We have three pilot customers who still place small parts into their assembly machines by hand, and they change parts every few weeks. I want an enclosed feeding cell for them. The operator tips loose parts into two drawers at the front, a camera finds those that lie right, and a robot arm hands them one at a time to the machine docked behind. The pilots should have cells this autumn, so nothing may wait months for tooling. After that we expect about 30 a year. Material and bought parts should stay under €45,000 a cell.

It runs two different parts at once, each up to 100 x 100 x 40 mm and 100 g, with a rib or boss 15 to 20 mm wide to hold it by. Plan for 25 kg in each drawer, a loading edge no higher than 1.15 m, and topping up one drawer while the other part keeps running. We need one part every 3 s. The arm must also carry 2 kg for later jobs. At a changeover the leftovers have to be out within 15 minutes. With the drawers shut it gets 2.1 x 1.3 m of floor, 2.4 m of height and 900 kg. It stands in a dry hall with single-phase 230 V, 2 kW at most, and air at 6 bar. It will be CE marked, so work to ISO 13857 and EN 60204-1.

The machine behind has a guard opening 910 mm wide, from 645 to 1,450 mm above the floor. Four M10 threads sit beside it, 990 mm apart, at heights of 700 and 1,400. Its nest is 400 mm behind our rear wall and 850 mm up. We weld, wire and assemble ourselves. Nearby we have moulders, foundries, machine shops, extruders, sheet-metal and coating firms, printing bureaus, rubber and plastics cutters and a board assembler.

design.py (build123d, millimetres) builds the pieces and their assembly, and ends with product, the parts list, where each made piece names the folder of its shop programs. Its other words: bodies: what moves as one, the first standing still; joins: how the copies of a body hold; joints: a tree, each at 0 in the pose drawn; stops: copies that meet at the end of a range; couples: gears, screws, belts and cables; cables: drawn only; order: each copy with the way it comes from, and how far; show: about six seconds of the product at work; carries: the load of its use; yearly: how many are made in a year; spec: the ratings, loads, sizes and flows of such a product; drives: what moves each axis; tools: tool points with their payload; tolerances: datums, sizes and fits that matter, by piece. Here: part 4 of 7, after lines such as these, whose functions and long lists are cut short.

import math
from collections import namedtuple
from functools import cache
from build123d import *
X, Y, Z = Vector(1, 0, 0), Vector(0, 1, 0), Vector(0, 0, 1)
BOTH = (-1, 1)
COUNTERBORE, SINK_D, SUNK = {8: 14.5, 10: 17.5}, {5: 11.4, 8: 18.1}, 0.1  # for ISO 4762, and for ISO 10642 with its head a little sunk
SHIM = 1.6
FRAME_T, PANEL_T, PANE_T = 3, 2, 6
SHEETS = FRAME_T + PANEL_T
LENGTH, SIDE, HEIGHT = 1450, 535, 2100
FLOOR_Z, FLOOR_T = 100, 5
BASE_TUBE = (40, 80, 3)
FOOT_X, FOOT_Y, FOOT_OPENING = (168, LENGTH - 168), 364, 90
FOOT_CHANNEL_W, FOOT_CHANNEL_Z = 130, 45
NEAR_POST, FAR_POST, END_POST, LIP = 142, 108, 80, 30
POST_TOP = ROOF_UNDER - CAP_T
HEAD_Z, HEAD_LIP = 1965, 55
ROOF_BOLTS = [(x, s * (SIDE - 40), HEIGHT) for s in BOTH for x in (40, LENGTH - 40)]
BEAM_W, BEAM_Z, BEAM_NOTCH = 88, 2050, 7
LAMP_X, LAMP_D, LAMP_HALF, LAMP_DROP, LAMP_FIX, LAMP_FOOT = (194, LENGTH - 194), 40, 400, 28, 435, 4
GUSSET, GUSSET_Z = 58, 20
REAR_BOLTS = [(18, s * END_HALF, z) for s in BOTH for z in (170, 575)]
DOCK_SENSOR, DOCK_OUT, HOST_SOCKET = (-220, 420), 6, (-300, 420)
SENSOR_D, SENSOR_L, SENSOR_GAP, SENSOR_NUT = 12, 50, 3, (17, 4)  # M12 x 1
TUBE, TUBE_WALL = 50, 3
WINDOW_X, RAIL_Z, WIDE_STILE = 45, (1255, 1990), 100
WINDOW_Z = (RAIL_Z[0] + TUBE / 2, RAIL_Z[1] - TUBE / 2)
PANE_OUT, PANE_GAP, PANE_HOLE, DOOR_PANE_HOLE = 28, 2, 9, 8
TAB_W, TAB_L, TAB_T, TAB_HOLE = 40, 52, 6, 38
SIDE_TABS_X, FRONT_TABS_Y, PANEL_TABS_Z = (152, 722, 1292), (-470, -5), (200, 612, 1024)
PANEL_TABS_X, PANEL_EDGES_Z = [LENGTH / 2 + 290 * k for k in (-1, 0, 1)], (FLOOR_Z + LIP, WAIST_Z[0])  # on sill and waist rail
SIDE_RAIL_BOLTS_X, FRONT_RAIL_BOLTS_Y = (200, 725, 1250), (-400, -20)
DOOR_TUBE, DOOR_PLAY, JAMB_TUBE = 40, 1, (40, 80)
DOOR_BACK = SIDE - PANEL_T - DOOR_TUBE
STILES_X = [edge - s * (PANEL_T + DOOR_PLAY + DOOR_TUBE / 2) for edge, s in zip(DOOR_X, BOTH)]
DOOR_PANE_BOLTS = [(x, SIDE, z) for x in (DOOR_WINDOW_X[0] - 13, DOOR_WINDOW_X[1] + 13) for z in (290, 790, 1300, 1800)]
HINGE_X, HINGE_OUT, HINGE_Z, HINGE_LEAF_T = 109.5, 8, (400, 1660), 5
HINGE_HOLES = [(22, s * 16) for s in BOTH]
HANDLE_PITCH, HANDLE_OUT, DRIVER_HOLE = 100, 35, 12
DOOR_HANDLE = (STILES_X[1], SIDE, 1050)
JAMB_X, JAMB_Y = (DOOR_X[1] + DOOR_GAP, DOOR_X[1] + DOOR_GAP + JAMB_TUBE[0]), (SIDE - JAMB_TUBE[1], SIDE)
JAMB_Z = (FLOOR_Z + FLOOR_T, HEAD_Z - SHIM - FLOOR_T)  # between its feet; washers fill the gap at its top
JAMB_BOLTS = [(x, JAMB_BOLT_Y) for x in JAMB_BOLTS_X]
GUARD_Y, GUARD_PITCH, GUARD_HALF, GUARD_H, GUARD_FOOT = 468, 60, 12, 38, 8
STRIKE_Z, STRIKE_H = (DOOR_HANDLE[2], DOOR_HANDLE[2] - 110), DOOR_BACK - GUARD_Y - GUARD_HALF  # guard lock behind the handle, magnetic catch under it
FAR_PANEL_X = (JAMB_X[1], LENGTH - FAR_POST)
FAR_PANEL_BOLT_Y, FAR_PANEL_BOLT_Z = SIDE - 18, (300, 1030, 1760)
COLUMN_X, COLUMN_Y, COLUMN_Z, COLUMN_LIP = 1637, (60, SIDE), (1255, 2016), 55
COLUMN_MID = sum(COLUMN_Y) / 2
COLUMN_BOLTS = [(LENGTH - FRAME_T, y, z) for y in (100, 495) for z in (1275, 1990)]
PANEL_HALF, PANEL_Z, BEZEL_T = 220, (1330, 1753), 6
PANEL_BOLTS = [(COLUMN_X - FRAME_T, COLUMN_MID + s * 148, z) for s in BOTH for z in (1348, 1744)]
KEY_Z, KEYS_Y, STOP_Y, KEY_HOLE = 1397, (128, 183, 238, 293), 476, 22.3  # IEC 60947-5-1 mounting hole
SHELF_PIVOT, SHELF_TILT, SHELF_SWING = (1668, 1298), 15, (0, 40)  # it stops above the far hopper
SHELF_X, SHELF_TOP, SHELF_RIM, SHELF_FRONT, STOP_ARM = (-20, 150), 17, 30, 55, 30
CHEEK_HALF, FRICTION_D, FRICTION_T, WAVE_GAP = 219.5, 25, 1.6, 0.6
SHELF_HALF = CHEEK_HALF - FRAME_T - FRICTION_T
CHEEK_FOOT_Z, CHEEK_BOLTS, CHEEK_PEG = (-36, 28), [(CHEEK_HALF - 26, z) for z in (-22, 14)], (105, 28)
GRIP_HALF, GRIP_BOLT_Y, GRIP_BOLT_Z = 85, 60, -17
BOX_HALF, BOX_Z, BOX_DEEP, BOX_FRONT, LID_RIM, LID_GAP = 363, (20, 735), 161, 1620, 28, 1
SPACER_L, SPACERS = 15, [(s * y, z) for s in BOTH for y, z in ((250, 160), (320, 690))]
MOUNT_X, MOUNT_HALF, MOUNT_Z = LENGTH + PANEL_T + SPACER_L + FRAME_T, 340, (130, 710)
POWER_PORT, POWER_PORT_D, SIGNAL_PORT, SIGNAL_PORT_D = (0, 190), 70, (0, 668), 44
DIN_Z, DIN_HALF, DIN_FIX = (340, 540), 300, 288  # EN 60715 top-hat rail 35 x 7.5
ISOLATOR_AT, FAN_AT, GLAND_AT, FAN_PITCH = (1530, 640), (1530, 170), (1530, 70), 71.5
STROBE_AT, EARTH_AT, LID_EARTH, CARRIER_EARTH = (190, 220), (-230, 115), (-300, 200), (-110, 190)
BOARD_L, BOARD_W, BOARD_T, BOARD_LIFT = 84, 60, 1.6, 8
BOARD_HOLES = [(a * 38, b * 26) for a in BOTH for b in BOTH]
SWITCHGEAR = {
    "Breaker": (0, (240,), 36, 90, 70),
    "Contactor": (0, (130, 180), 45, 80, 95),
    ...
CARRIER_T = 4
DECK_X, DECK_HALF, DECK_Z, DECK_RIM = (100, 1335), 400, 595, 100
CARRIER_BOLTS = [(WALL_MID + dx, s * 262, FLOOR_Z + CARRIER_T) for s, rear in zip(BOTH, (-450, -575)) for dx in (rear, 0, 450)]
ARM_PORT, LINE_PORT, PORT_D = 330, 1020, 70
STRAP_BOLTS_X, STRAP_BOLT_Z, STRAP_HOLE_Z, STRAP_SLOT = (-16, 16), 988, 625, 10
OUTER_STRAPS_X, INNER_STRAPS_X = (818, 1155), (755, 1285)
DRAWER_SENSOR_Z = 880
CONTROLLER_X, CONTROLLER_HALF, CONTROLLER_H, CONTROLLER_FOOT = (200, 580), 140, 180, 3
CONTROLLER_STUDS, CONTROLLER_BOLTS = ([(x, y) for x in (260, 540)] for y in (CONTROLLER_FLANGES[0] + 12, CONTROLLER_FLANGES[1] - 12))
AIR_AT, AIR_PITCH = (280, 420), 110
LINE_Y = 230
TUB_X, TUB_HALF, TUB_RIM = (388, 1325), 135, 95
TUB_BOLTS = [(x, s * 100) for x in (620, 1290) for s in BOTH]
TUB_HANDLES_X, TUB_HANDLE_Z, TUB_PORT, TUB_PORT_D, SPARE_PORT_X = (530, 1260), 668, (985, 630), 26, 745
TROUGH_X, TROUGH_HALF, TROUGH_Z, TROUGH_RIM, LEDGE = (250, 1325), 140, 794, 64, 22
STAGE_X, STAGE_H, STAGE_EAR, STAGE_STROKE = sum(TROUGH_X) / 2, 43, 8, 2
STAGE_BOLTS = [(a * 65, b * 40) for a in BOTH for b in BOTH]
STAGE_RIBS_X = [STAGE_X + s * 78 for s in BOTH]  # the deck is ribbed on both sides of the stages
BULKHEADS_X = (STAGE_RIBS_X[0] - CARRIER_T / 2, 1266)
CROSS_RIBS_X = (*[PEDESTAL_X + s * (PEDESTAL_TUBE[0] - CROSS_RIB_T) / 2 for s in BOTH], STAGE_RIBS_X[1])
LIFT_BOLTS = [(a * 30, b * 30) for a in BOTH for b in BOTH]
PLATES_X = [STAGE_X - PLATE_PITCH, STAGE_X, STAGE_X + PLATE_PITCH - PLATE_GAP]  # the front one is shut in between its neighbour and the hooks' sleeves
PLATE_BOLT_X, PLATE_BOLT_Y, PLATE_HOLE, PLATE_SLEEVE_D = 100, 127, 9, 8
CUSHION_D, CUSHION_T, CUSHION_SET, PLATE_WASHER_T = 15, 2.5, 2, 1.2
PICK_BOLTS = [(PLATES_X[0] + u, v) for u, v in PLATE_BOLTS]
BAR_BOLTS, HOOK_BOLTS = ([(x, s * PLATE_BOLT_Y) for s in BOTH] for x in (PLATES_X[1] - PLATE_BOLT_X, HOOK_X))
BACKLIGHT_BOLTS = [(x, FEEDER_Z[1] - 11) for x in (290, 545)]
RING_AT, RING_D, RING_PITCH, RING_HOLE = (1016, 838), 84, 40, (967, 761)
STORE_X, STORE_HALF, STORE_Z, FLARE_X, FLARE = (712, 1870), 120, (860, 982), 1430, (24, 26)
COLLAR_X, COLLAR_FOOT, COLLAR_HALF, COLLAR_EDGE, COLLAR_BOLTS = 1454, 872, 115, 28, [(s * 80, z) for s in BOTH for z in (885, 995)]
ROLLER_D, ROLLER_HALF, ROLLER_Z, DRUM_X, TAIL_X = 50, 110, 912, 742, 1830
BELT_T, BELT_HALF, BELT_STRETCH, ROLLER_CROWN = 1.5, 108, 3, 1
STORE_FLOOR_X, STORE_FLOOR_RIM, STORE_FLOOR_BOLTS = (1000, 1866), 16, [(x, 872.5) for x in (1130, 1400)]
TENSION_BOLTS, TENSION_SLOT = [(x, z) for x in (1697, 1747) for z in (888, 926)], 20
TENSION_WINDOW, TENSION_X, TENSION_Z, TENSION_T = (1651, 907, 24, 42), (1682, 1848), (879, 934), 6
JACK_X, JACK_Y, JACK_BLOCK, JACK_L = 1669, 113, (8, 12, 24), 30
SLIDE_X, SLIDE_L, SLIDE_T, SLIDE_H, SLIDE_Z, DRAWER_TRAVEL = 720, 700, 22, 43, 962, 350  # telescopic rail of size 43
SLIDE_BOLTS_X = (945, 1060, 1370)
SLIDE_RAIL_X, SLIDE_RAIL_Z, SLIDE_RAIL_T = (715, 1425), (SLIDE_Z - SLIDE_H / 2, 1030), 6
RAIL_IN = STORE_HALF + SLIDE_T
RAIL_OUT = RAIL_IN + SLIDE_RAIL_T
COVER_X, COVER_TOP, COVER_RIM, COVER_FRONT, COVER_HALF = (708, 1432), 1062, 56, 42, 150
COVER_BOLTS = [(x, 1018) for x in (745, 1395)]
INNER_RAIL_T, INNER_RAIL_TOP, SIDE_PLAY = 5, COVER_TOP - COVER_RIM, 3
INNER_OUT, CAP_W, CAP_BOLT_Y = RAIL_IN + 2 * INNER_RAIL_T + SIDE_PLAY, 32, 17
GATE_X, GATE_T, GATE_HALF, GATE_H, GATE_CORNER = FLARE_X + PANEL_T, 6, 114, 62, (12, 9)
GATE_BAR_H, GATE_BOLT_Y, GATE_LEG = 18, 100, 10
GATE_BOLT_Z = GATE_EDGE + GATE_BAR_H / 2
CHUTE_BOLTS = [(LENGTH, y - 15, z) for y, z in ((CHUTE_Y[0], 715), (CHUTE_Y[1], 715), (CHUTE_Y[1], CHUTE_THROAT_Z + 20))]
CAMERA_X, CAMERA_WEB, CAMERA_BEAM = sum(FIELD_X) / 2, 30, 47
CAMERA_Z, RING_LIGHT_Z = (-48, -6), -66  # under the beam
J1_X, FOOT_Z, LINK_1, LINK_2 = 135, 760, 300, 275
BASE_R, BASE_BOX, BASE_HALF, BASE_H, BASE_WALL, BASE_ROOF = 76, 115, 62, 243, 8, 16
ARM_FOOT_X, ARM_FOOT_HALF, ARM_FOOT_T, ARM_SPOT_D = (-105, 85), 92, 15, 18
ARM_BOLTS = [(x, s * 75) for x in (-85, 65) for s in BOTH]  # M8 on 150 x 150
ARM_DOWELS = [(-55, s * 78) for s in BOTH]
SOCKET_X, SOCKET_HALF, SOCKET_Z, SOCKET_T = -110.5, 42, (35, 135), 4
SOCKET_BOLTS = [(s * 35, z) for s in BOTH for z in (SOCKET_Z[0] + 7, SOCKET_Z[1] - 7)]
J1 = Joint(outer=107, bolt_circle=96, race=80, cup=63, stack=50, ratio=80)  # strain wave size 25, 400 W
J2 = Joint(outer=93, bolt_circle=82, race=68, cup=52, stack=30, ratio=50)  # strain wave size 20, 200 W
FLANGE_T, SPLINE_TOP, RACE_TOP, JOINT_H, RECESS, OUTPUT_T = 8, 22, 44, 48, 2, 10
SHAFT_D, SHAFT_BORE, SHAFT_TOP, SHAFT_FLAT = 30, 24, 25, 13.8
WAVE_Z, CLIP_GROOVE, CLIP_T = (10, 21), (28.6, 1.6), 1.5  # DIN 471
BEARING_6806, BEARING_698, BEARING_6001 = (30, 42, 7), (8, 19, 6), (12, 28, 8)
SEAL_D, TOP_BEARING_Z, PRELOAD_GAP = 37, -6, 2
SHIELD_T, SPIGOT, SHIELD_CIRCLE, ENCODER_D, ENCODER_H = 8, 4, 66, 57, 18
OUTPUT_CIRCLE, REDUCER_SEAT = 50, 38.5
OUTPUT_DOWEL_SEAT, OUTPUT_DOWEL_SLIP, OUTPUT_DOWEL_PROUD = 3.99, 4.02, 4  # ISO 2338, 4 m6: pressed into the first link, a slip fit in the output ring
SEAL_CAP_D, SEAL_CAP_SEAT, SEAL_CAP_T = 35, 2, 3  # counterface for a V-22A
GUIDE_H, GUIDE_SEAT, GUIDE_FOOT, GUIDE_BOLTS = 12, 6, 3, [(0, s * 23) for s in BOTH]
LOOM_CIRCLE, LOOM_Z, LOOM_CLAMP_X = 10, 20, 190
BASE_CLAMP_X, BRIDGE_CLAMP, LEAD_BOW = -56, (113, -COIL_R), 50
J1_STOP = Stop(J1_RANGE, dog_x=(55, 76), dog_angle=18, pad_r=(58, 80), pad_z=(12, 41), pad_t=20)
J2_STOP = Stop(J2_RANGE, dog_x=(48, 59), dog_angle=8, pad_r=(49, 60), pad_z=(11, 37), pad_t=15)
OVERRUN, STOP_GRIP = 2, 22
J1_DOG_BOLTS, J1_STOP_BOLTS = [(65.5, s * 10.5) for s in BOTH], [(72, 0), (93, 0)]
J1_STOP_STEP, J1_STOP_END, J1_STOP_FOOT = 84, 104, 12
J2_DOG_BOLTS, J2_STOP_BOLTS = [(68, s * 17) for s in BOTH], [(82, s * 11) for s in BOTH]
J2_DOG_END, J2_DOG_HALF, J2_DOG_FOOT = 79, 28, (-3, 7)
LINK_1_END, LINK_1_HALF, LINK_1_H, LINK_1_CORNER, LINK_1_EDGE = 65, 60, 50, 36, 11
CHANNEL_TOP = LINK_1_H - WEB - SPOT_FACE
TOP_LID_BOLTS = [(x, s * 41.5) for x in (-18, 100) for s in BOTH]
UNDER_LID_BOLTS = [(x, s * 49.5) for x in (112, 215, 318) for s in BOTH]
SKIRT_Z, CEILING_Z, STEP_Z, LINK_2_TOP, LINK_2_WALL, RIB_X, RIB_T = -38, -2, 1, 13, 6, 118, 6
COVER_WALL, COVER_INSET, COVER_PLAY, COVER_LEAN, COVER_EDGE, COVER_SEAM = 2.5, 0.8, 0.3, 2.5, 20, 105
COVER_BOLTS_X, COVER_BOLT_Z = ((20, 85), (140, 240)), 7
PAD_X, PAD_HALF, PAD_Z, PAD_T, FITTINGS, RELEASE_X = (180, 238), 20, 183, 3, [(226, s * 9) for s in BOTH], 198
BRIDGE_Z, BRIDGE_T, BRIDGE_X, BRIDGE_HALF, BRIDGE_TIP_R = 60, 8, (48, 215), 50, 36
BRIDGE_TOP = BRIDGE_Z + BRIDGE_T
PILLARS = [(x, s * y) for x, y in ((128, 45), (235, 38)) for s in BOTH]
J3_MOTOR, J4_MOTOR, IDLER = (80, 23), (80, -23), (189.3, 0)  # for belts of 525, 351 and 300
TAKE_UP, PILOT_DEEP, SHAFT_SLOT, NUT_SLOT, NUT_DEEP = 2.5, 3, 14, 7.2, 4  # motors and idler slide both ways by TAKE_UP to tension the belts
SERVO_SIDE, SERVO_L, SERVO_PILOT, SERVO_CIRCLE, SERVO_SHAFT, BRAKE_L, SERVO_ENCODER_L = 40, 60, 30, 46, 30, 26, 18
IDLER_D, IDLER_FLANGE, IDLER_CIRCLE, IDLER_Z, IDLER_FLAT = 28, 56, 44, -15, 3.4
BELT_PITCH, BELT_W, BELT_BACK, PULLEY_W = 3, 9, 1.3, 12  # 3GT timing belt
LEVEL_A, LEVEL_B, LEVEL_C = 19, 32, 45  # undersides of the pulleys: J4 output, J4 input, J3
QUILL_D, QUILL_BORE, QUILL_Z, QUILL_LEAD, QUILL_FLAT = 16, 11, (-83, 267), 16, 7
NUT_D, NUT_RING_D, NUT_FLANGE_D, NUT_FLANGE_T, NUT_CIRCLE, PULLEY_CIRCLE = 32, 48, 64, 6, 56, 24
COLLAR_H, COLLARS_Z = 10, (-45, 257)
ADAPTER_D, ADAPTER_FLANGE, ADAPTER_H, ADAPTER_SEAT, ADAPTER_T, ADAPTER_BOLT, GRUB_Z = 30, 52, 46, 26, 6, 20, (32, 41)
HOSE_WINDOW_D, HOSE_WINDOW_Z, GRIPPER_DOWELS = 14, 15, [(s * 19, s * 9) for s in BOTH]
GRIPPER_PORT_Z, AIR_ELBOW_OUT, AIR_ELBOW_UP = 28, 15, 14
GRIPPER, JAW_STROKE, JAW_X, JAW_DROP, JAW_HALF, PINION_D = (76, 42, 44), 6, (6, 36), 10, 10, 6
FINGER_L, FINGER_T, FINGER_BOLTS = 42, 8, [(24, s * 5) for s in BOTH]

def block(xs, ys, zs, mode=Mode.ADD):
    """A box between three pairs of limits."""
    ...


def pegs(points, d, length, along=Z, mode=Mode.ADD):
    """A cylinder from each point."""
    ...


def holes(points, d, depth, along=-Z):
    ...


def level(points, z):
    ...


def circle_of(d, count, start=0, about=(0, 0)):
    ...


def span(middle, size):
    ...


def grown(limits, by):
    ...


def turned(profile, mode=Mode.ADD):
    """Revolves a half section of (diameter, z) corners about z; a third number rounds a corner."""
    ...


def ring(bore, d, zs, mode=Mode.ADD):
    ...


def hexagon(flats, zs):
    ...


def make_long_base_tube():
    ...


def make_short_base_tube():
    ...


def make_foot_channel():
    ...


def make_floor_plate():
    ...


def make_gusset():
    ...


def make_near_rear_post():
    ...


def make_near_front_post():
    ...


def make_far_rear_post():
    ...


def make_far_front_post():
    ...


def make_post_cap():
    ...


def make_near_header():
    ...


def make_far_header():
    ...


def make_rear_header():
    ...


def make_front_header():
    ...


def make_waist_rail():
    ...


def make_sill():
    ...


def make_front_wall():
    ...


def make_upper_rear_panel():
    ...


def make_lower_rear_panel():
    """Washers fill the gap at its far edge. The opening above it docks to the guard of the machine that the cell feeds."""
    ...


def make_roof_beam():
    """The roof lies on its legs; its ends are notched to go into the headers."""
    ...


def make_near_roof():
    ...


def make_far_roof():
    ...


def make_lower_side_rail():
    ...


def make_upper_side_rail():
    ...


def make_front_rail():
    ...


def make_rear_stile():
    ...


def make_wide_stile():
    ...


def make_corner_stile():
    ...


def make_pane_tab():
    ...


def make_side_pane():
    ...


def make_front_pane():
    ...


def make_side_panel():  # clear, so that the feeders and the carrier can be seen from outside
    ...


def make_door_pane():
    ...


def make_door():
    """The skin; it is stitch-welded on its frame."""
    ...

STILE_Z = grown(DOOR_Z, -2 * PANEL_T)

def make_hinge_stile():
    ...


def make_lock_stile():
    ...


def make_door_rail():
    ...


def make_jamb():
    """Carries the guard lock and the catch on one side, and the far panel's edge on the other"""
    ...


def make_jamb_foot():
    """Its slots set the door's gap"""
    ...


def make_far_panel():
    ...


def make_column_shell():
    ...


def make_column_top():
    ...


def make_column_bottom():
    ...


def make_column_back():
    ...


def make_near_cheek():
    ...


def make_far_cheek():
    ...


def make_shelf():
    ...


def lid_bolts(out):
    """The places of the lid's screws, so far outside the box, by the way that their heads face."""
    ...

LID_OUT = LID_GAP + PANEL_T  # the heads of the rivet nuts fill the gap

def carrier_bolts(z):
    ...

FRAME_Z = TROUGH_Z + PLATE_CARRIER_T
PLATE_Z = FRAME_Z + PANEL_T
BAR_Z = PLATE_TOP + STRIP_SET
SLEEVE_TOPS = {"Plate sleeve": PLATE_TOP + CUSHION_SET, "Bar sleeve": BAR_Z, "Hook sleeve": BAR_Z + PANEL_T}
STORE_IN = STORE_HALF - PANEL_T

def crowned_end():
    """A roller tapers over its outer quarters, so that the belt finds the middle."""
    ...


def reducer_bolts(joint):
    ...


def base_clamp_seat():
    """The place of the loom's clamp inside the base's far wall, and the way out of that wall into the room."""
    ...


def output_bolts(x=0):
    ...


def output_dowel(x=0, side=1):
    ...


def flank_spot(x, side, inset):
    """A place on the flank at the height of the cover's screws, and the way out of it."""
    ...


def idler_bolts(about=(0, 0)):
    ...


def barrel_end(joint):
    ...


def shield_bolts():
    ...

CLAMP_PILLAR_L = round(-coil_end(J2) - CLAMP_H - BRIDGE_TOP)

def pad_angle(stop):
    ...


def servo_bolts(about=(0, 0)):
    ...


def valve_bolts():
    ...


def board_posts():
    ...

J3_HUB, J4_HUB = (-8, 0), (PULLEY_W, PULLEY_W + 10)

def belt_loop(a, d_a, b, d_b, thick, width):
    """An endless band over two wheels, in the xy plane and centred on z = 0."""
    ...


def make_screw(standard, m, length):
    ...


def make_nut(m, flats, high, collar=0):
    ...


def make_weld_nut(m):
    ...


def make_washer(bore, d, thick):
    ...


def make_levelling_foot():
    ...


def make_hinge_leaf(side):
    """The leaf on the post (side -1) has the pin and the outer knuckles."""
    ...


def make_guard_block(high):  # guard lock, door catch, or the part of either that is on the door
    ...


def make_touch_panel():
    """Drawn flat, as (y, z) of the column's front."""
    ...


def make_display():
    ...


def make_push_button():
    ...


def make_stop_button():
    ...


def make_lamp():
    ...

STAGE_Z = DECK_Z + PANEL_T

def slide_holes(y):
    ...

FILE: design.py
@cache
def make_slide_track():
    with BuildPart() as track:
        block((0, SLIDE_L), (4, SLIDE_T), span(0, SLIDE_H))
        block((0, SLIDE_L), (4, 13.1), (-11.1, 11.1), Mode.SUBTRACT)
        block((0, SLIDE_L), (6.9, 12.1), (-16.1, 16.1), Mode.SUBTRACT)
        block((5, 25 + DRAWER_TRAVEL), (13.1, 16.1), (4.9, 9.1), Mode.SUBTRACT)  # its ends stop the runner's lug
        holes(slide_holes(SLIDE_T), 6, 8.9, -Y)
    return track.part


@cache
def make_slide_runner():
    with BuildPart() as runner:
        block((0, SLIDE_L), (0, 13), (-11, 11))
        block((0, SLIDE_L), (7, 12), (-16, 16))
        block((5, 25), (13, 16), (5, 9))
        holes(slide_holes(0), 6, 13, Y)
    return runner.part


@cache
def make_drum_axle():  # with the motor and its planetary gear
    half = [(0, STORE_HALF + 8), (12, STORE_HALF + 8), (12, STORE_IN), (17, STORE_IN), (17, ROLLER_HALF - 14), (42, ROLLER_HALF - 14)]
    with BuildPart() as axle:
        turned(half + [(d, -z) for d, z in half[::-1]])
        for s in BOTH:
            for end in BOTH:
                block((-7, 7), (s * 5, s * 7), (end * STORE_IN, end * (STORE_HALF + 8)), Mode.SUBTRACT)
    return axle.part


@cache
def make_drum_shell():
    half = [(17.06, ROLLER_HALF), *crowned_end()]
    with BuildPart() as shell:
        turned(half + [(d, -z) for d, z in half[::-1]])
        ring(17, ROLLER_D - 4, span(0, 2 * (ROLLER_HALF - 13.9)), Mode.SUBTRACT)
    return shell.part


@cache
def make_store_belt():
    return belt_loop((DRUM_X, ROLLER_Z), ROLLER_D, (TAIL_X, ROLLER_Z), ROLLER_D, BELT_T, 2 * BELT_HALF)


@cache
def make_safety_sensor():  # it looks toward +z
    with BuildPart() as sensor:
        pegs([(0, 0, 0)], SENSOR_D, SENSOR_L, -Z)
    return sensor.part


@cache
def make_socket(m, out, bore=0):
    """A socket, fitting or button that is screwed into a wall at z = 0 and stands out toward +z."""
    with BuildPart() as socket:
        pegs([(0, 0, 0)], m, 6, -Z)
        hexagon(m + 4, (0, 3))
        pegs([(0, 0, 3)], m + 3, out - 3)
        if bore:
            holes([(0, 0, out)], bore, out + 6)
    return socket.part


# ---------------------------------------------------------------- where the copies stand

def at(point, out=Z, x=None):
    """The place at a point, with its z along out."""
    return Plane(Vector(point), x_dir=x, z_dir=out).location


def heads(points, out=Z, frame=Location()):
    return [frame * at(p, out) for p in points]


LINES = [Pos(0, s * LINE_Y, 0) for s in BOTH]  # near, far
ARM = Location((J1_X, 0, FOOT_Z), (0, 0, 180))
SHOULDER = ARM * Pos(0, 0, BASE_H)
FIRST = SHOULDER * Pos(0, 0, JOINT_H - RECESS)
SECOND = FIRST * Pos(LINK_1, 0, LINK_1_H - RECESS + JOINT_H)
ELBOW = SECOND * Rot(180, 0, 0)
TIP = SECOND * Pos(LINK_2, 0, 0)
ADAPTER = TIP * Pos(0, 0, QUILL_Z[0] - ADAPTER_SEAT)
HAND = ADAPTER * Pos(0, 0, -GRIPPER[2])
JAWS = [HAND, HAND * Rot(0, 0, 180)]
JOINTS = [(SHOULDER, J1), (ELBOW, J2)]
SHOULDER_DOG, SHOULDER_STOP = FIRST * Rot(180, 0, 0), SHOULDER * Rot(0, 0, 180)
ELBOW_DOG = FIRST * Pos(LINK_1, 0, LINK_1_H) * Rot(0, 0, 180)
SERVOS = [SECOND * Pos(*p, BRIDGE_TOP) for p in (J3_MOTOR, J4_MOTOR)]
J3_WHEEL, J4_WHEEL = SECOND * Pos(*J3_MOTOR, LEVEL_C), SECOND * Pos(*J4_MOTOR, LEVEL_B)
SCREW_WHEEL = TIP * Pos(0, 0, LEVEL_C + PULLEY_W) * Rot(180, 0, 0)
SOCKET_FACE = SOCKET_X - SOCKET_T
CHEEKS = Pos(SHELF_PIVOT[0], COLUMN_MID, SHELF_PIVOT[1])
SHELF = CHEEKS * Rot(0, SHELF_TILT, 0)
COLUMN_FACE = at((COLUMN_X, 0, 0), X, Y)
MOUNT = at((MOUNT_X, 0, 0), X, Y)
STROBE = MOUNT * Pos(*STROBE_AT, BOARD_LIFT)
CAMERAS = [line * Pos(CAMERA_X, 0, BEAM_Z) for line in LINES]
GUARD, CATCH = (at((JAMB_X[0], GUARD_Y, z), -X, Z) for z in STRIKE_Z)
STRIKES = [at((STILES_X[1], DOOR_BACK, z), -Y, Z) for z in STRIKE_Z]
STILES = [at((x, DOOR_BACK + DOOR_TUBE / 2, 0), Y, Z) for x in STILES_X]
AIR_UNIT = at((PANEL_T, *AIR_AT), X, Y)
RINGS = [at((RING_AT[0], s * (LINE_Y + TROUGH_HALF), RING_AT[1]), Y * s, X * -s) for s in BOTH]
FEET = [(x, s * FOOT_Y) for x in FOOT_X for s in BOTH]
SIDE_TABS = [at((x, -SIDE - PANE_OUT, z), -Y, X * up) for x in SIDE_TABS_X for z, up in zip(WINDOW_Z, (1, -1))]
FRONT_TABS = [at((LENGTH + PANE_OUT, y, z), X, Y * up) for y in FRONT_TABS_Y for z, up in zip(WINDOW_Z, (1, -1))]
PANEL_TABS = [at((x, -SIDE + PANE_T, z), -Y, Z * s) for x, s in ((NEAR_POST, -1), (LENGTH - NEAR_POST, 1)) for z in PANEL_TABS_Z]
PANEL_TABS += [at((x, -SIDE + PANE_T, z), -Y, X * up) for x in PANEL_TABS_X for z, up in zip(PANEL_EDGES_Z, (1, -1))]
SLIDES = [Pos(SLIDE_X, s * STORE_HALF, SLIDE_Z) * Rot(90 - 90 * s, 0, 0) for s in BOTH]
STAGES = [Pos(STAGE_X, 0, STAGE_Z + k * STAGE_H) * Rot(0, 0, 90 * (k == 1)) for k in range(3)]
DRUM, TAIL = at((DRUM_X, 0, ROLLER_Z), Y, X), at((TAIL_X, 0, ROLLER_Z), Y, X)
TAIL_BEARINGS = [TAIL * Pos(0, 0, z) for z in (-ROLLER_HALF, ROLLER_HALF - BEARING_6001[2])]
MOTOR_BEARINGS = [frame * Pos(0, 0, z) for frame, joint in JOINTS for z in (TOP_BEARING_Z, barrel_end(joint) + SPIGOT - BEARING_6806[2])]
IDLER_BEARINGS = [SECOND * Pos(*IDLER, z) for z in (IDLER_Z, LINK_2_TOP - BEARING_698[2])]
ENCODERS = [frame * Pos(0, 0, barrel_end(joint) - SHIELD_T) for frame, joint in JOINTS]
GUIDES = [frame * at((0, 0, -ENCODER_H), -Z, X) for frame in ENCODERS]
# A sensor's place, how far its face stands before the sheet that holds it, and the sheet's thickness
SENSORS = [(at((INNER_STRAPS_X[0], s * (LINE_Y - STORE_HALF - SENSOR_GAP), DRAWER_SENSOR_Z), Y * s, X), INNER_OUT - STORE_HALF - SENSOR_GAP, CARRIER_T) for s in BOTH]
SENSORS += [(at((-DOCK_OUT, *DOCK_SENSOR), -X), DOCK_OUT, PANEL_T)]
HOST = at((0, *HOST_SOCKET), -X)


def on_lines(places):
    return [line * place for line in LINES for place in places]


def flank_heads(xs):
    return [SECOND * at(*flank_spot(x, s, COVER_INSET)) for x in xs for s in BOTH]


def straps(out, xs):
    """So far from the middle of both stores, toward the cell's side or (negative) its middle."""
    return [Pos(x, s * (LINE_Y + out), 0) * Rot(0, 0, 0 if s * out > 0 else 180) for s in BOTH for x in xs]


def guard_heads(*frames):
    return [frame * Pos(s * GUARD_PITCH / 2, 0, GUARD_FOOT) for frame in frames for s in BOTH]


def pads(frame, stop):
    return [frame * Rot(0, 0, s * pad_angle(stop)) * Pos(0, -s * stop.pad_t / 2, 0) for s in BOTH]


AT = {
    "Long base tube": [Pos(LENGTH / 2, s * (SIDE - BASE_TUBE[0] / 2), FLOOR_Z - FLOOR_T - BASE_TUBE[1] / 2) * Rot(0, 0, 90 + 90 * s) for s in BOTH],
    "Short base tube": [Pos(LENGTH / 2 + s * (LENGTH - BASE_TUBE[0]) / 2, 0, FLOOR_Z - FLOOR_T - BASE_TUBE[1] / 2) * Rot(0, 0, 90 * s) for s in BOTH],
    "Foot channel": [Pos(x, 0, FOOT_CHANNEL_Z) for x in FOOT_X],
    "Gusset": [Pos(LENGTH, s * (BOX_HALF + 4), GUSSET_Z + FLOOR_T / 2) * Rot(90 - 90 * s, 0, 0) for s in BOTH],
    "Levelling foot": [Pos(*p, 0) for p in FEET],
    "Foot weld nut": [Pos(*p, FOOT_CHANNEL_Z) * Rot(180, 0, 0) for p in FEET],  # a foot is set and locked from above, through the floor's opening
    "Foot nut": [Pos(*p, FOOT_CHANNEL_Z + FLOOR_T) for p in FEET],
    "Post cap": [Pos(x, y, POST_TOP) for x, y, _ in ROOF_BOLTS],
    "Roof beam": [Pos(x, 0, BEAM_Z) for x in (*LAMP_X, CAMERA_X - CAMERA_BEAM)],
    "Lamp": [Pos(x, 0, BEAM_Z) for x in LAMP_X],
    "Front rail": [Location((LENGTH + TUBE / 2, 0, z), (0, 0, 90)) for z in RAIL_Z],
    "Pane tab": SIDE_TABS + FRONT_TABS + PANEL_TABS,
    "Door rail": [Pos(0, DOOR_BACK + DOOR_TUBE / 2, z) for z in grown(STILE_Z, -DOOR_TUBE / 2)],
    "Jamb foot": [Pos(0, 0, z) for z in (FLOOR_Z, JAMB_Z[1])],
    "Post hinge leaf": [Pos(HINGE_X, SIDE, z) for z in HINGE_Z],
    "Door hinge leaf": [Pos(HINGE_X, SIDE, z) for z in HINGE_Z],
    "Push button": [COLUMN_FACE * Pos(y, KEY_Z, BEZEL_T) for y in KEYS_Y],
    "Button nut": [COLUMN_FACE * Pos(y, KEY_Z, -6) for y in (*KEYS_Y, STOP_Y)],
    "Friction washer": heads([(0, -SHELF_HALF, 0)], -Y, CHEEKS) + heads([(0, SHELF_HALF, 0)], Y, CHEEKS),
    "Wave washer": [CHEEKS * at((0, s * (SHELF_HALF - PANEL_T - 0.05), 0), Y * -s) for s in BOTH],
    "Shim washer": [SHELF * at((STOP_ARM, s * SHELF_HALF, 0), Y * s) for s in BOTH] + heads(REAR_BOLTS[2:], -Y) + heads(level(JAMB_BOLTS, HEAD_Z), -Z),
    "Earth stud": [at((BOX_FRONT - PANEL_T, *LID_EARTH), -X), at((BULKHEADS_X[1] + CARRIER_T, *CARRIER_EARTH), X)],
    "Large grommet": heads([(x, *POWER_PORT) for x in (LENGTH - 0.5, MOUNT_X - FRAME_T / 2, *[x + CARRIER_T / 2 for x in BULKHEADS_X])], X)
    + heads([(x, 0, DECK_Z - CARRIER_T / 2) for x in (ARM_PORT, LINE_PORT)]),
    "Signal grommet": heads([(x, *SIGNAL_PORT) for x in (LENGTH - 0.5, MOUNT_X - FRAME_T / 2)], X),
    "Tub grommet": [at((TUB_PORT[0], s * (LINE_Y - TUB_HALF + PANEL_T / 2), TUB_PORT[1]), Y * -s) for s in BOTH],
    "Pivot nut": [CHEEKS * at((0, s * (SHELF_HALF - PANEL_T - WAVE_GAP), 0), Y * -s) for s in BOTH],
    "Plate spacer": heads([(LENGTH + PANEL_T, *p) for p in SPACERS], X),
    "DIN rail": [MOUNT * Pos(0, z, 0) for z in DIN_Z],
    **{name: [MOUNT * Pos(y, DIN_Z[rail], 0) for y in ys] for name, (rail, ys, *_) in SWITCHGEAR.items()},
    "Board spacer": heads(level(BOARD_HOLES, -BOARD_LIFT), Z, STROBE) + heads(level(board_posts(), BRIDGE_TOP), Z, SECOND),
    "Bulkhead": [Pos(x, 0, 0) for x in BULKHEADS_X],
    "Cross rib": [Pos(x, 0, 0) for x in CROSS_RIBS_X],
    "Outrigger": [Pos(x, 0, 0) * Rot(0, 0, 90 - 90 * s) for s in BOTH for x in STAGE_RIBS_X],
    "Strap": straps(RAIL_OUT, OUTER_STRAPS_X),
    "Rail ledge": straps(RAIL_OUT, OUTER_STRAPS_X),
    "Sensor strap": straps(-INNER_OUT, INNER_STRAPS_X),
    "Strap cap": straps(-INNER_OUT, INNER_STRAPS_X),
    "Safety sensor": [place for place, *_ in SENSORS],
    "Slide rail": [Pos(0, s * (LINE_Y + RAIL_OUT - SLIDE_RAIL_T / 2), 0) for s in BOTH],
    "Arm dowel": [ARM * Pos(*p, -12) for p in ARM_DOWELS],
    "Feeder tub": LINES,
    "Feeder side": on_lines([Pos(0, s * (TUB_HALF + FRAME_T / 2), 0) for s in BOTH]),
    "Feeder nose": LINES,
    "Handle": [at((x, s * (LINE_Y + TUB_HALF), TUB_HANDLE_Z), Y * s, X) for s in BOTH for x in TUB_HANDLES_X] + [at(DOOR_HANDLE, Y, Z)],
    "Backlight": LINES,
    "Stage base": on_lines(STAGES[:2]),
    "Stage table": on_lines(STAGES[:2]),
    "Lift magnet": on_lines(STAGES[2:]),
    "Lift coil": on_lines(STAGES[2:]),
    "Plate saddle": on_lines([Pos(STAGE_X, 0, TROUGH_Z)]),
    "Plate carrier": on_lines([Pos(0, 0, TROUGH_Z)]),
    "Feed plate": on_lines([Pos(x, 0, PLATE_Z) for x in PLATES_X]),
    "Plate sleeve": on_lines(heads(level(PICK_BOLTS, PLATE_Z))),
    "Plate cushion": on_lines(heads(level(PICK_BOLTS, SLEEVE_TOPS["Plate sleeve"] - CUSHION_T))),
    "Plate washer": on_lines(heads(level(PICK_BOLTS, SLEEVE_TOPS["Plate sleeve"]))),
    "Bar sleeve": on_lines(heads(level(BAR_BOLTS, PLATE_Z))),
    "Hook sleeve": on_lines(heads(level(HOOK_BOLTS, PLATE_Z))),
    "Near clamp bar": LINES,
    "Far clamp bar": LINES,
    "Bar strip": on_lines([Pos(0, s * PLATE_BOLT_Y, 0) for s in BOTH]),
    "Clamp frame": LINES,
    "Lifting ring": RINGS,
    "Near store wall": LINES,
    "Far store wall": LINES,
    "Store front": LINES,
    "Hopper collar": LINES,
    "Store floor": LINES,
    "Tail skirt": LINES,
    "Slider bed": LINES,
    "Near belt guide": LINES,
    "Far belt guide": LINES,
    "Tension plate": on_lines([Pos(0, s * (STORE_IN - TENSION_T / 2), 0) for s in BOTH]),
    "Jack block": on_lines([Pos(JACK_X, s * (STORE_IN - JACK_BLOCK[1] / 2), TENSION_WINDOW[1]) * Rot(90 - 90 * s, 0, 0) for s in BOTH]),
    "Tail roller": on_lines([TAIL]),
    "Tail axle": on_lines([TAIL]),
    "Tail bearing inner": on_lines(TAIL_BEARINGS),
    "Tail bearing outer": on_lines(TAIL_BEARINGS),
    "Drum axle": on_lines([DRUM]),
    "Drum shell": on_lines([DRUM]),
    "Drum nut": on_lines([at((DRUM_X, s * STORE_HALF, ROLLER_Z), Y * s) for s in BOTH]),
    "Store belt": on_lines([Rot(90, 0, 0)]),
    "Slide track": on_lines(SLIDES),
    "Slide runner": on_lines(SLIDES),
    "Store cover": [Pos(0, s * (LINE_Y + RAIL_OUT - COVER_HALF), 0) for s in BOTH],
    "Gate hood": LINES,
    "Gate bridge": LINES,
    "Store gate": on_lines([Pos(GATE_X, 0, 0)]),

    "Gate bar": on_lines([Pos(GATE_X + GATE_T, 0, 0)]),
    "Camera bracket": CAMERAS,
    "Camera": CAMERAS,
    "Lens": [place * Pos(0, 0, CAMERA_Z[0]) for place in CAMERAS],
    "Ring light": [place * Pos(0, 0, RING_LIGHT_Z) for place in CAMERAS],
    "End shield": [frame * Pos(0, 0, barrel_end(joint)) for frame, joint in JOINTS],
    "Motor bearing inner": MOTOR_BEARINGS,
    "Motor bearing outer": MOTOR_BEARINGS,
    "Preload spring": [bearing * Pos(0, 0, -PRELOAD_GAP) for bearing in MOTOR_BEARINGS[1::2]],
    "Circlip": [frame * Pos(0, 0, WAVE_Z[1]) for frame, _ in JOINTS],
    "Shaft seal": [frame * Pos(0, 0, FLANGE_T - 4.5) for frame, _ in JOINTS],
    "Seal cap": [frame * Pos(0, 0, SHAFT_TOP) for frame, _ in JOINTS],
    "V ring": [frame * Pos(0, 0, SHAFT_TOP + SEAL_CAP_T) for frame, _ in JOINTS],
    "Encoder head": ENCODERS,
    "Encoder ring": ENCODERS,
    "Loom guide": GUIDES,
    "Loom clamp": [FIRST * at((LOOM_CLAMP_X, 0, CHANNEL_TOP), -Z, X), ARM * at(*base_clamp_seat(), X), SECOND * Pos(*BRIDGE_CLAMP, BRIDGE_TOP + CLAMP_PILLAR_L)],
    "Output dowel": [frame * Pos(*output_dowel()[0], JOINT_H - OUTPUT_DOWEL_PROUD) for frame, _ in JOINTS],
    "Buffer": pads(SHOULDER_STOP, J1_STOP),
    "Elbow buffer": pads(ELBOW, J2_STOP),
    "Bridge pillar": heads(level(PILLARS, LINK_2_TOP), Z, SECOND),
    "Servo nut": [frame * at((*p, NUT_DEEP - BRIDGE_T), -Z, X) for frame in SERVOS for p in servo_bolts()],
    "Servo case": SERVOS,
    "Servo rotor": SERVOS,
    "Servo encoder": [SERVOS[0] * Pos(0, 0, SERVO_L + BRAKE_L), SERVOS[1] * Pos(0, 0, SERVO_L)],
    "Idler bearing inner": IDLER_BEARINGS,
    "Idler bearing outer": IDLER_BEARINGS,
    "Nut ring": [TIP * Rot(180, 0, 0), TIP * Pos(0, 0, BRIDGE_TOP)],
    "Stop collar": [TIP * Pos(0, 0, z) for z in COLLARS_Z],
    "Gripper jaw": JAWS,
    "Finger": [jaw * Pos(0, 0, -JAW_DROP) for jaw in JAWS],
    "Finger pad": [jaw * Pos(0, 0, -JAW_DROP) for jaw in JAWS],
    "Gripper dowel": heads(level(GRIPPER_DOWELS, -5), Z, ADAPTER),
    "Air elbow": [HAND * at((0, s * GRIPPER[1] / 2, GRIPPER_PORT_Z), Y * s, Z) for s in BOTH],
    "Air fitting": heads(level(FITTINGS, PAD_Z), Z, SECOND),
    "Fitting nut": heads(level(FITTINGS, PAD_Z - PAD_T), -Z, SECOND),
}

# Screws by their job: standard, thread, length, and the places of their heads.
# Those in the arm, the shakers and the stores go in with threadlocker, but for the ones of pick plates, clamp bars, gates and belt tension.
SCREWS = {
    "Roof screw": ("ISO7380", 8, 12, heads(ROOF_BOLTS)),
    "Rear panel screw": ("ISO7380", 5, 16, [at((x, y + PANEL_T if y < 0 else y - PANEL_T - SHIM, z), Y * -y) for x, y, z in REAR_BOLTS]),
    "Lamp screw": ("ISO7380", 5, 16, heads([(x, s * LAMP_FIX, BEAM_Z - LAMP_FOOT) for x in LAMP_X for s in BOTH], -Z)),
    "Window screw": ("ISO7380", 6, 20, heads([(x, -SIDE + FRAME_T, z) for x in SIDE_RAIL_BOLTS_X for z in RAIL_Z], Y) + heads([(LENGTH - FRAME_T, y, z) for y in FRONT_RAIL_BOLTS_Y for z in RAIL_Z], -X)),
    "Pane screw": ("ISO7380-2", 6, 12, [tab * Pos(0, TAB_HOLE, PANE_T) for tab in AT["Pane tab"]]),
    "Door pane screw": ("ISO7380", 5, 20, heads(DOOR_PANE_BOLTS, Y)),
    "Post hinge screw": ("ISO7380", 6, 20, heads([(HINGE_X - u, SIDE + HINGE_LEAF_T, z + v) for z in HINGE_Z for u, v in HINGE_HOLES], Y)),
    "Door hinge screw": ("ISO7380", 6, 20, heads([(HINGE_X + u, SIDE + HINGE_LEAF_T, z + v) for z in HINGE_Z for u, v in HINGE_HOLES], Y)),
    "Handle screw": ("ISO7380", 6, 12, [handle * at((s * HANDLE_PITCH / 2, 0, -PANEL_T), -Z) for handle in AT["Handle"][:4] for s in BOTH]),
    "Door handle screw": ("ISO7380", 6, 16, heads([(s * HANDLE_PITCH / 2, 0, -PANEL_T - TUBE_WALL) for s in BOTH], -Z, AT["Handle"][4])),
    "Guard screw": ("ISO4762", 4, 18, guard_heads(GUARD)),
    "Catch screw": ("ISO4762", 4, 18, guard_heads(CATCH)),
    "Strike screw": ("ISO4762", 4, 18, guard_heads(*STRIKES)),
    "Jamb foot screw": ("ISO4762", 6, 20, heads(level(JAMB_BOLTS, JAMB_Z[0]))),
    "Jamb head screw": ("ISO4762", 6, 20, heads(level(JAMB_BOLTS, JAMB_Z[1]), -Z)),
    "Far panel screw": ("ISO7380", 5, 16, [at((x, FAR_PANEL_BOLT_Y, z), out) for x, out in zip(grown(FAR_PANEL_X, -PANEL_T), (X, -X)) for z in FAR_PANEL_BOLT_Z]),
    "Chute screw": ("ISO7380", 5, 10, [at(bolt, X, Y) for bolt in CHUTE_BOLTS]),
    "Column screw": ("ISO7380", 6, 20, heads(COLUMN_BOLTS, -X)),
    "Touch panel screw": ("ISO7380", 5, 8, heads(PANEL_BOLTS, -X)),
    "Cheek screw": ("ISO7380", 5, 16, heads([(COLUMN_X + FRAME_T, COLUMN_MID + s * y, SHELF_PIVOT[1] + z) for s in BOTH for y, z in CHEEK_BOLTS], X)),
    "Cheek peg": ("ISO4762", 5, 8, [CHEEKS * at((CHEEK_PEG[0], s * CHEEK_HALF, CHEEK_PEG[1]), Y * s, X) for s in BOTH]),
    "Pivot screw": ("ISO7380", 6, 16, [CHEEKS * at((0, s * CHEEK_HALF, 0), Y * s) for s in BOTH]),
    "Shelf stop screw": ("ISO7380", 5, 12, [SHELF * at((STOP_ARM, s * CHEEK_HALF, 0), Y * s) for s in BOTH]),
    "Grip screw": ("ISO7380", 4, 8, heads([(SHELF_X[1] + PANEL_T, s * GRIP_BOLT_Y, GRIP_BOLT_Z) for s in BOTH], X, SHELF)),
    "Cabinet lid screw": ("ISO7380", 4, 12, [place for out, points in lid_bolts(LID_OUT).items() for place in heads(points, out)]),
    "Mounting plate screw": ("ISO7380", 6, 12, heads(level(SPACERS, 0), Z, MOUNT)),
    "Earth screw": ("ISO4762", 6, 12, heads([(LENGTH + PANEL_T, *EARTH_AT)], X)),
    "DIN rail screw": ("ISO7380", 5, 10, heads([(s * DIN_FIX, z, 1) for z in DIN_Z for s in BOTH], Z, MOUNT)),
    "Fan screw": ("ISO7380", 4, 10, heads([(FAN_AT[0] + s * FAN_PITCH / 2, BOX_HALF, FAN_AT[1] + s * FAN_PITCH / 2) for s in BOTH], Y)),
    "Board screw": ("ISO7380", 3, 6, [post * Pos(0, 0, BOARD_LIFT + BOARD_T) for post in AT["Board spacer"]]),
    "Controller screw": ("ISO4762", 6, 20, heads(level(CONTROLLER_BOLTS, FLOOR_Z + CONTROLLER_FOOT))),
    "Controller stud": ("keyhole stud", 6, 16, heads(level(CONTROLLER_STUDS, FLOOR_Z))),
    "Air unit screw": ("ISO7380", 4, 12, heads([(s * AIR_PITCH / 2, 0, -PANEL_T) for s in BOTH], -Z, AIR_UNIT)),
    "Carrier screw": ("ISO4762", 8, 20, heads(CARRIER_BOLTS)),
    "Tub screw": ("ISO4762", 6, 18, on_lines(heads(level(TUB_BOLTS, STAGE_Z)))),
    "X stage screw": ("ISO4762", 6, 25, on_lines(heads(level(STAGE_BOLTS, STAGE_EAR), Z, STAGES[0]))),
    "Y stage screw": ("ISO4762", 6, 18, on_lines(heads(level(STAGE_BOLTS, STAGE_EAR), Z, STAGES[1]))),
    "Lift screw": ("ISO4762", 6, 18, on_lines(heads(level(STAGE_BOLTS, STAGE_EAR), Z, STAGES[2]))),
    "Saddle screw": ("ISO4762", 6, 30, on_lines(heads([(STAGE_X + u, v, TROUGH_Z) for u, v in LIFT_BOLTS]))),
    "Plate carrier screw": ("ISO10642", 5, 20, on_lines(heads(carrier_bolts(FRAME_Z - SUNK)))),
    "Clamp screw": ("ISO7380-2", 5, 20, [washer * Pos(0, 0, PLATE_WASHER_T) for washer in AT["Plate washer"]]),
    "Hook screw": ("ISO7380-2", 5, 20, on_lines(heads(level(HOOK_BOLTS, BAR_Z + PANEL_T)))),
    "Bar screw": ("ISO7380-2", 5, 25, on_lines(heads(level(BAR_BOLTS, BAR_Z + PANEL_T)))),
    "Ring screw": ("ISO7380", 4, 8, [frame * Pos(s * RING_PITCH / 2, 0, 2) for frame in RINGS for s in BOTH]),
    "Backlight screw": ("ISO7380", 5, 10, on_lines([at((x, s * (TUB_HALF + FRAME_T), z), Y * s) for s in BOTH for x, z in BACKLIGHT_BOLTS])),
    "Tension screw": ("ISO7380", 6, 8, on_lines([at((x, s * STORE_HALF, z), Y * s) for s in BOTH for x, z in TENSION_BOLTS])),
    "Jack screw": ("ISO4017", 5, JACK_L, on_lines(heads([(TENSION_X[0] - JACK_L, s * JACK_Y, TENSION_WINDOW[1]) for s in BOTH], -X))),
    "Store floor screw": ("ISO7380", 4, 8, on_lines([at((x, s * STORE_HALF, z), Y * s, X) for s in BOTH for x, z in STORE_FLOOR_BOLTS])),
    "Runner screw": ("ISO7380", 6, 12, on_lines([at((x, s * (STORE_IN - PANEL_T), SLIDE_Z), Y * -s) for s in BOTH for x in SLIDE_BOLTS_X])),
    "Track screw": ("ISO7380", 6, 12, [at((x, s * (LINE_Y + out), SLIDE_Z), Y * s * out) for s in BOTH for out in (RAIL_OUT, -RAIL_IN - INNER_RAIL_T) for x in SLIDE_BOLTS_X]),
    "Strap screw": ("ISO7380-2", 6, 10, [strap * at((x, CARRIER_T, STRAP_BOLT_Z), Y) for strap in AT["Strap"] for x in STRAP_BOLTS_X]),
    "Inner rail screw": ("ISO7380-2", 6, 16, [cap * Pos(x, CAP_BOLT_Y, INNER_RAIL_TOP) for cap in AT["Strap cap"] for x in STRAP_BOLTS_X]),
    "Store cover screw": ("ISO7380", 5, 8, [at((x, s * (LINE_Y + RAIL_OUT + PANEL_T), z), Y * s) for s in BOTH for x, z in COVER_BOLTS]),
    "Gate screw": ("knob", 5, 16, on_lines([at((GATE_X + GATE_T + FRAME_T, s * GATE_BOLT_Y, GATE_BOLT_Z), X, Y) for s in BOTH])),
    "Collar screw": ("ISO7380", 5, 10, on_lines([at((STORE_X[1] + 2 * PANEL_T, y, z), X, Y) for y, z in COLLAR_BOLTS])),
    "Camera screw": ("ISO4762", 4, 8, [place * at((-CAMERA_WEB - PANEL_T, s * 12, sum(CAMERA_Z) / 2), -X) for place in CAMERAS for s in BOTH]),
    "Ring light screw": ("ISO4762", 4, 8, [place * Pos(0, s * 32, RING_LIGHT_Z + PANEL_T) for place in CAMERAS for s in BOTH]),
    "Camera bracket screw": ("ISO7380", 5, 12, [place * at((-CAMERA_BEAM, s * 30, -PANEL_T), -Z) for place in CAMERAS for s in BOTH]),
    "Arm foot screw": ("ISO4762", 8, 30, heads(level(ARM_BOLTS, ARM_FOOT_T), Z, ARM)),
    "Socket plate screw": ("ISO4762", 4, 10, heads([(SOCKET_FACE, *p) for p in SOCKET_BOLTS], -X, ARM)),
    "Shield screw": ("ISO4762", 3, 16, [place for frame in ENCODERS for place in heads(level(shield_bolts(), -2), -Z, frame)]),
    "Guide screw": ("ISO4762", 3, 8, [place for frame in GUIDES for place in heads(level(GUIDE_BOLTS, GUIDE_FOOT), Z, frame)]),
    "Reducer screw": ("ISO4762", 5, 50, [place for frame, joint in JOINTS for place in heads(level(reducer_bolts(joint), REDUCER_SEAT), Z, frame)]),
    "Output screw": ("ISO4762", 6, 18, [place for frame, _ in JOINTS for place in heads(level(output_bolts(), JOINT_H + OUTPUT_T), Z, frame)]),
    "Stop screw": ("ISO4762", 8, 35, heads(level(J1_DOG_BOLTS, STOP_GRIP), Z, SHOULDER_DOG) + heads(level(J2_STOP_BOLTS, STOP_GRIP), Z, ELBOW)),
    "Shoulder stop screw": ("ISO4762", 10, 30, heads(level(J1_STOP_BOLTS, J1_STOP_FOOT), Z, SHOULDER_STOP)),
    "Elbow dog screw": ("ISO10642", 8, 20, heads(level(J2_DOG_BOLTS, J2_DOG_FOOT[1] - SUNK), Z, ELBOW_DOG)),
    "Top lid screw": ("ISO7380", 3, 8, heads(level(TOP_LID_BOLTS, LINK_1_H), Z, FIRST)),
    "Under lid screw": ("ISO7380", 3, 8, heads(level(UNDER_LID_BOLTS, -PANEL_T), -Z, FIRST)),
    "Nut ring screw": ("ISO4762", 4, 14, [place for frame in AT["Nut ring"] for place in heads(level(circle_of(NUT_CIRCLE, 4, 45), NUT_FLANGE_T), Z, frame)]),
    "Idler screw": ("ISO4762", 4, 14, heads(level(idler_bolts(IDLER), -NUT_FLANGE_T), -Z, SECOND)),
    "Pulley screw": ("ISO4762", 3, 12, [place for frame in (TIP * Pos(0, 0, LEVEL_A), SCREW_WHEEL) for place in heads(level(circle_of(PULLEY_CIRCLE, 4, 45), PULLEY_W - 4), Z, frame)]),
    "Pulley set screw": ("ISO4026", 3, 4, [wheel * at((7.5, 0, sum(hub) / 2), X) for wheel, hub in ((J3_WHEEL, J3_HUB), (J4_WHEEL, J4_HUB))]),
    "Servo screw": ("ISO4762", 4, 14, [place for frame in SERVOS for place in heads(level(servo_bolts(), 5), Z, frame)]),
    "Bridge screw": ("ISO4762", 5, 16, heads(level(PILLARS, BRIDGE_TOP), Z, SECOND)),
    "Valve screw": ("ISO4762", 3, 30, heads(level(valve_bolts(), BRIDGE_TOP + 24), Z, SECOND)),
    "Arm cover screw": ("ISO7380", 3, 8, flank_heads(COVER_BOLTS_X[0] + COVER_BOLTS_X[1])),
    "Adapter set screw": ("ISO4026", 5, 8, heads([(QUILL_FLAT + 8, 0, z) for z in GRUB_Z], X, ADAPTER)),
    "Gripper screw": ("ISO4762", 4, 12, heads([(s * ADAPTER_BOLT, 0, ADAPTER_T) for s in BOTH], Z, ADAPTER)),
    "Finger screw": ("ISO4762", 4, 16, [place for jaw in JAWS for place in heads(level(FINGER_BOLTS, -JAW_DROP - FINGER_T), -Z, jaw)]),
}
AT.update({name: places for name, (*_, places) in SCREWS.items()})


def behind(place, grip):
    """The place of a nut on a screw that passes through so much."""
    return place * Pos(0, 0, -grip) * Rot(180, 0, 0)


AT |= {
    "Door pane nut": [behind(place, PANEL_T + PANE_T) for place in AT["Door pane screw"]],
    "Air unit nut": [behind(place, PANEL_T + 3) for place in AT["Air unit screw"]],
    "DIN rail nut": [behind(place, 1 + FRAME_T) for place in AT["DIN rail screw"]],
    "Cabinet nut": [behind(place, SHEETS) for place in AT["Plate spacer"] + AT["Earth screw"]],
    "Sensor nut": [nut for place, out, sheet in SENSORS for nut in (place * Pos(0, 0, -out), behind(place, out + sheet))] + [behind(HOST, PANEL_T)],
}

# Sheet that is thinner than its screw carries a nut: coated steel a rivet nut, set after coating; stainless a weld nut.
# For each screw in turn: the copy that carries the nut, and what lies between the head and the nut
RIVET_NUTS = {
    "Lid rivet nut": {
        "Cabinet lid screw": [("Control cabinet-1", LID_OUT)] * 8},
    "Rivet nut M4": {
        "Guard screw": [("Jamb-1", GUARD_FOOT)] * 2,
        "Catch screw": [("Jamb-1", GUARD_FOOT)] * 2,
        "Strike screw": [("Lock stile-1", GUARD_FOOT)] * 4},
    "Rivet nut M5": {
        "Rear panel screw": [("Near rear post-1", PANEL_T)] * 2 + [("Far rear post-1", PANEL_T + SHIM)] * 2,
        "Far panel screw": [("Jamb-1", PANEL_T)] * 3 + [("Far front post-1", PANEL_T)] * 3,
        "Lamp screw": [(f"Roof beam-{n}", LAMP_FOOT) for n in (1, 1, 2, 2)],
        "Camera bracket screw": [("Roof beam-3", PANEL_T)] * 4,
        "Cheek screw": [("Column shell-1", FRAME_T)] * 4},
    "Rivet nut M6": {
        "Window screw": [(rail, FRAME_T) for rail in ["Lower side rail-1", "Upper side rail-1"] * 3 + ["Front rail-1", "Front rail-2"] * 2],
        "Post hinge screw": [("Far rear post-1", HINGE_LEAF_T)] * 4,
        "Jamb head screw": [("Far header-1", FLOOR_T + SHIM)] * 2,
        "Column screw": [("Column shell-1", 2 * FRAME_T)] * 4},
    "Deck rivet nut": {
        "Tub screw": [("Deck-1", PANEL_T)] * 8,
        "X stage screw": [("Deck-1", STAGE_EAR + PANEL_T)] * 8},
    "Long rivet nut M6": {
        "Door hinge screw": [("Hinge stile-1", HINGE_LEAF_T)] * 4,
        "Jamb foot screw": [("Floor plate-1", FLOOR_T)] * 2,
        "Controller screw": [("Floor plate-1", CONTROLLER_FOOT)] * 2,
        "Controller stud": [("Floor plate-1", 0)] * 2},
    "Long rivet nut M8": {
        "Carrier screw": [("Floor plate-1", CARRIER_T)] * 6},
}
WELD_NUTS = {
    "Stainless weld nut M4": {
        "Grip screw": [("Shelf-1", 2 * PANEL_T)] * 2,
        "Ring screw": [(f"Clamp frame-{n}", 2 + PANEL_T) for n in (1, 1, 2, 2)],
        "Store floor screw": [(f"Store floor-{n}", 2 * PANEL_T) for n in (1, 2) for _ in range(4)]},
    "Stainless weld nut M5": {
        "Gate screw": [(f"Gate bridge-{n}", FRAME_T + GATE_T + PANEL_T) for n in (1, 1, 2, 2)],
        "Chute screw": [("Purge chute-1", SHEETS)] * 3,
        "Cheek peg": [("Near cheek-1", FRAME_T), ("Far cheek-1", FRAME_T)],
        "Shelf stop screw": [("Shelf-1", SHEETS + SHIM)] * 2,
        "Collar screw": [(f"Store front-{n}", 2 * PANEL_T) for n in (1, 2) for _ in range(4)]},
}


def seat_nuts(nuts, seat):
    """Places the nuts, and lists them by the sheets that carry them."""
    carried = {}
    for name, jobs in nuts.items():
        AT[name] = []
        for screw, sheets in jobs.items():
            for place, (sheet, grip) in zip(AT[screw], sheets, strict=True):
                AT[name].append(seat(place, grip))
                carried.setdefault(sheet, []).append(f"{name}-{len(AT[name])}")
    return carried


RIVETED_IN = seat_nuts(RIVET_NUTS, lambda place, grip: place * Pos(0, 0, -grip))
WELDED_ON = seat_nuts(WELD_NUTS, behind) | {"Cabinet lid-1": ["Earth stud-1"], "Bulkhead-2": ["Earth stud-2"],
                                            "Foot channel-1": ["Foot weld nut-1", "Foot weld nut-2"], "Foot channel-2": ["Foot weld nut-3", "Foot weld nut-4"]}


def screws(name):
    return [place * make_screw(*SCREWS[name][:3]) for place in AT[name]]


if __name__ == "__main__":
    assembly = Compound(children=[
        *[place * make_long_base_tube() for place in AT["Long base tube"]],  # Long base tube
        *[place * make_short_base_tube() for place in AT["Short base tube"]],  # Short base tube
        *[place * make_foot_channel() for place in AT["Foot channel"]],  # Foot channel
        *[place * make_gusset() for place in AT["Gusset"]],  # Gusset
        *[place * make_levelling_foot() for place in AT["Levelling foot"]],  # Levelling foot
        *[place * make_weld_nut(16) for place in AT["Foot weld nut"]],  # Foot weld nut
        *[place * make_nut(16, 24, 14.8) for place in AT["Foot nut"]],  # Foot nut
        Location() * make_floor_plate(),  # Floor plate-1
        Location() * make_near_rear_post(),  # Near rear post-1
        Location() * make_near_front_post(),  # Near front post-1
        Location() * make_far_rear_post(),  # Far rear post-1
        Location() * make_far_front_post(),  # Far front post-1
        Location() * make_near_header(),  # Near header-1
        Location() * make_far_header(),  # Far header-1
        Location() * make_rear_header(),  # Rear header-1
        Location() * make_front_header(),  # Front header-1
        Location() * make_waist_rail(),  # Waist rail-1
        Location() * make_sill(),  # Sill-1
        Location() * make_front_wall(),  # Front wall-1
        Location() * make_upper_rear_panel(),  # Upper rear panel-1
        Location() * make_lower_rear_panel(),  # Lower rear panel-1
        Location() * make_near_roof(),  # Near roof-1
        Location() * make_far_roof(),  # Far roof-1
        *[place * make_post_cap() for place in AT["Post cap"]],  # Post cap
        *[place * make_roof_beam() for place in AT["Roof beam"]],  # Roof beam
        *[place * make_lamp() for place in AT["Lamp"]],  # Lamp
        Location((0, -SIDE - TUBE / 2, RAIL_Z[0])) * make_lower_side_rail(),  # Lower side rail-1
        Location((0, -SIDE - TUBE / 2, RAIL_Z[1])) * make_upper_side_rail(),  # Upper side rail-1
        *[place * make_front_rail() for place in AT["Front rail"]],  # Front rail
        at((WINDOW_X + TUBE / 2, -SIDE - TUBE / 2, 0), Y, Z) * make_rear_stile(),  # Rear stile-1
        at((LENGTH - WIDE_STILE / 2, -SIDE - TUBE / 2, 0), -Y, Z) * make_wide_stile(),  # Wide stile-1
        at((LENGTH + TUBE / 2, -SIDE - TUBE / 2, 0), -Y, Z) * make_corner_stile(),  # Corner stile-1
        *[place * make_pane_tab() for place in AT["Pane tab"]],  # Pane tab
        at((0, -SIDE - PANE_OUT, 0), -Y, X) * make_side_pane(),  # Side pane-1
        at((LENGTH + PANE_OUT, 0, 0), X, Y) * make_front_pane(),  # Front pane-1
        at((0, -SIDE + PANE_T, 0), -Y, X) * make_side_panel(),  # Side panel-1
        Location() * make_door(),  # Door-1
        STILES[0] * make_hinge_stile(),  # Hinge stile-1
        STILES[1] * make_lock_stile(),  # Lock stile-1
        *[place * make_door_rail() for place in AT["Door rail"]],  # Door rail
        at((sum(JAMB_X) / 2, sum(JAMB_Y) / 2, 0), Y, Z) * make_jamb(),  # Jamb-1
        *[place * make_jamb_foot() for place in AT["Jamb foot"]],  # Jamb foot
        Location() * make_far_panel(),  # Far panel-1
        at((0, SIDE - PANEL_T, 0), -Y, X) * make_door_pane(),  # Door pane-1
        *[place * make_hinge_leaf(-1) for place in AT["Post hinge leaf"]],  # Post hinge leaf
        *[place * make_hinge_leaf(1) for place in AT["Door hinge leaf"]],  # Door hinge leaf
        GUARD * make_guard_block(GUARD_H),  # Guard switch-1
        STRIKES[0] * make_guard_block(STRIKE_H),  # Guard actuator-1
        CATCH * make_guard_block(GUARD_H),  # Door catch-1
        STRIKES[1] * make_guard_block(STRIKE_H),  # Catch plate-1
        Location() * make_column_shell(),  # Column shell-1
        Location((0, 0, COLUMN_Z[1] - FRAME_T)) * make_column_top(),  # Column top-1

        Location((0, 0, COLUMN_Z[0])) * make_column_bottom(),  # Column bottom-1
        Location((LENGTH, 0, 0)) * make_column_back(),  # Column back-1
        COLUMN_FACE * make_touch_panel(),  # Touch panel-1
        COLUMN_FACE * make_display(),  # Display-1
        *[place * make_push_button() for place in AT["Push button"]],  # Push button
        COLUMN_FACE * Pos(STOP_Y, KEY_Z, BEZEL_T + 3) * make_stop_button(),  # Stop button-1
        COLUMN_FACE * Pos(STOP_Y, KEY_Z, BEZEL_T) * make_washer(KEY_HOLE, 60, 3),  # Stop button collar-1
        *[place * make_washer(22, 30, 6) for place in AT["Button nut"]],  # Button nut
        CHEEKS * make_near_cheek(),  # Near cheek-1
        CHEEKS * make_far_cheek(),  # Far cheek-1
        SHELF * make_shelf(),  # Shelf-1
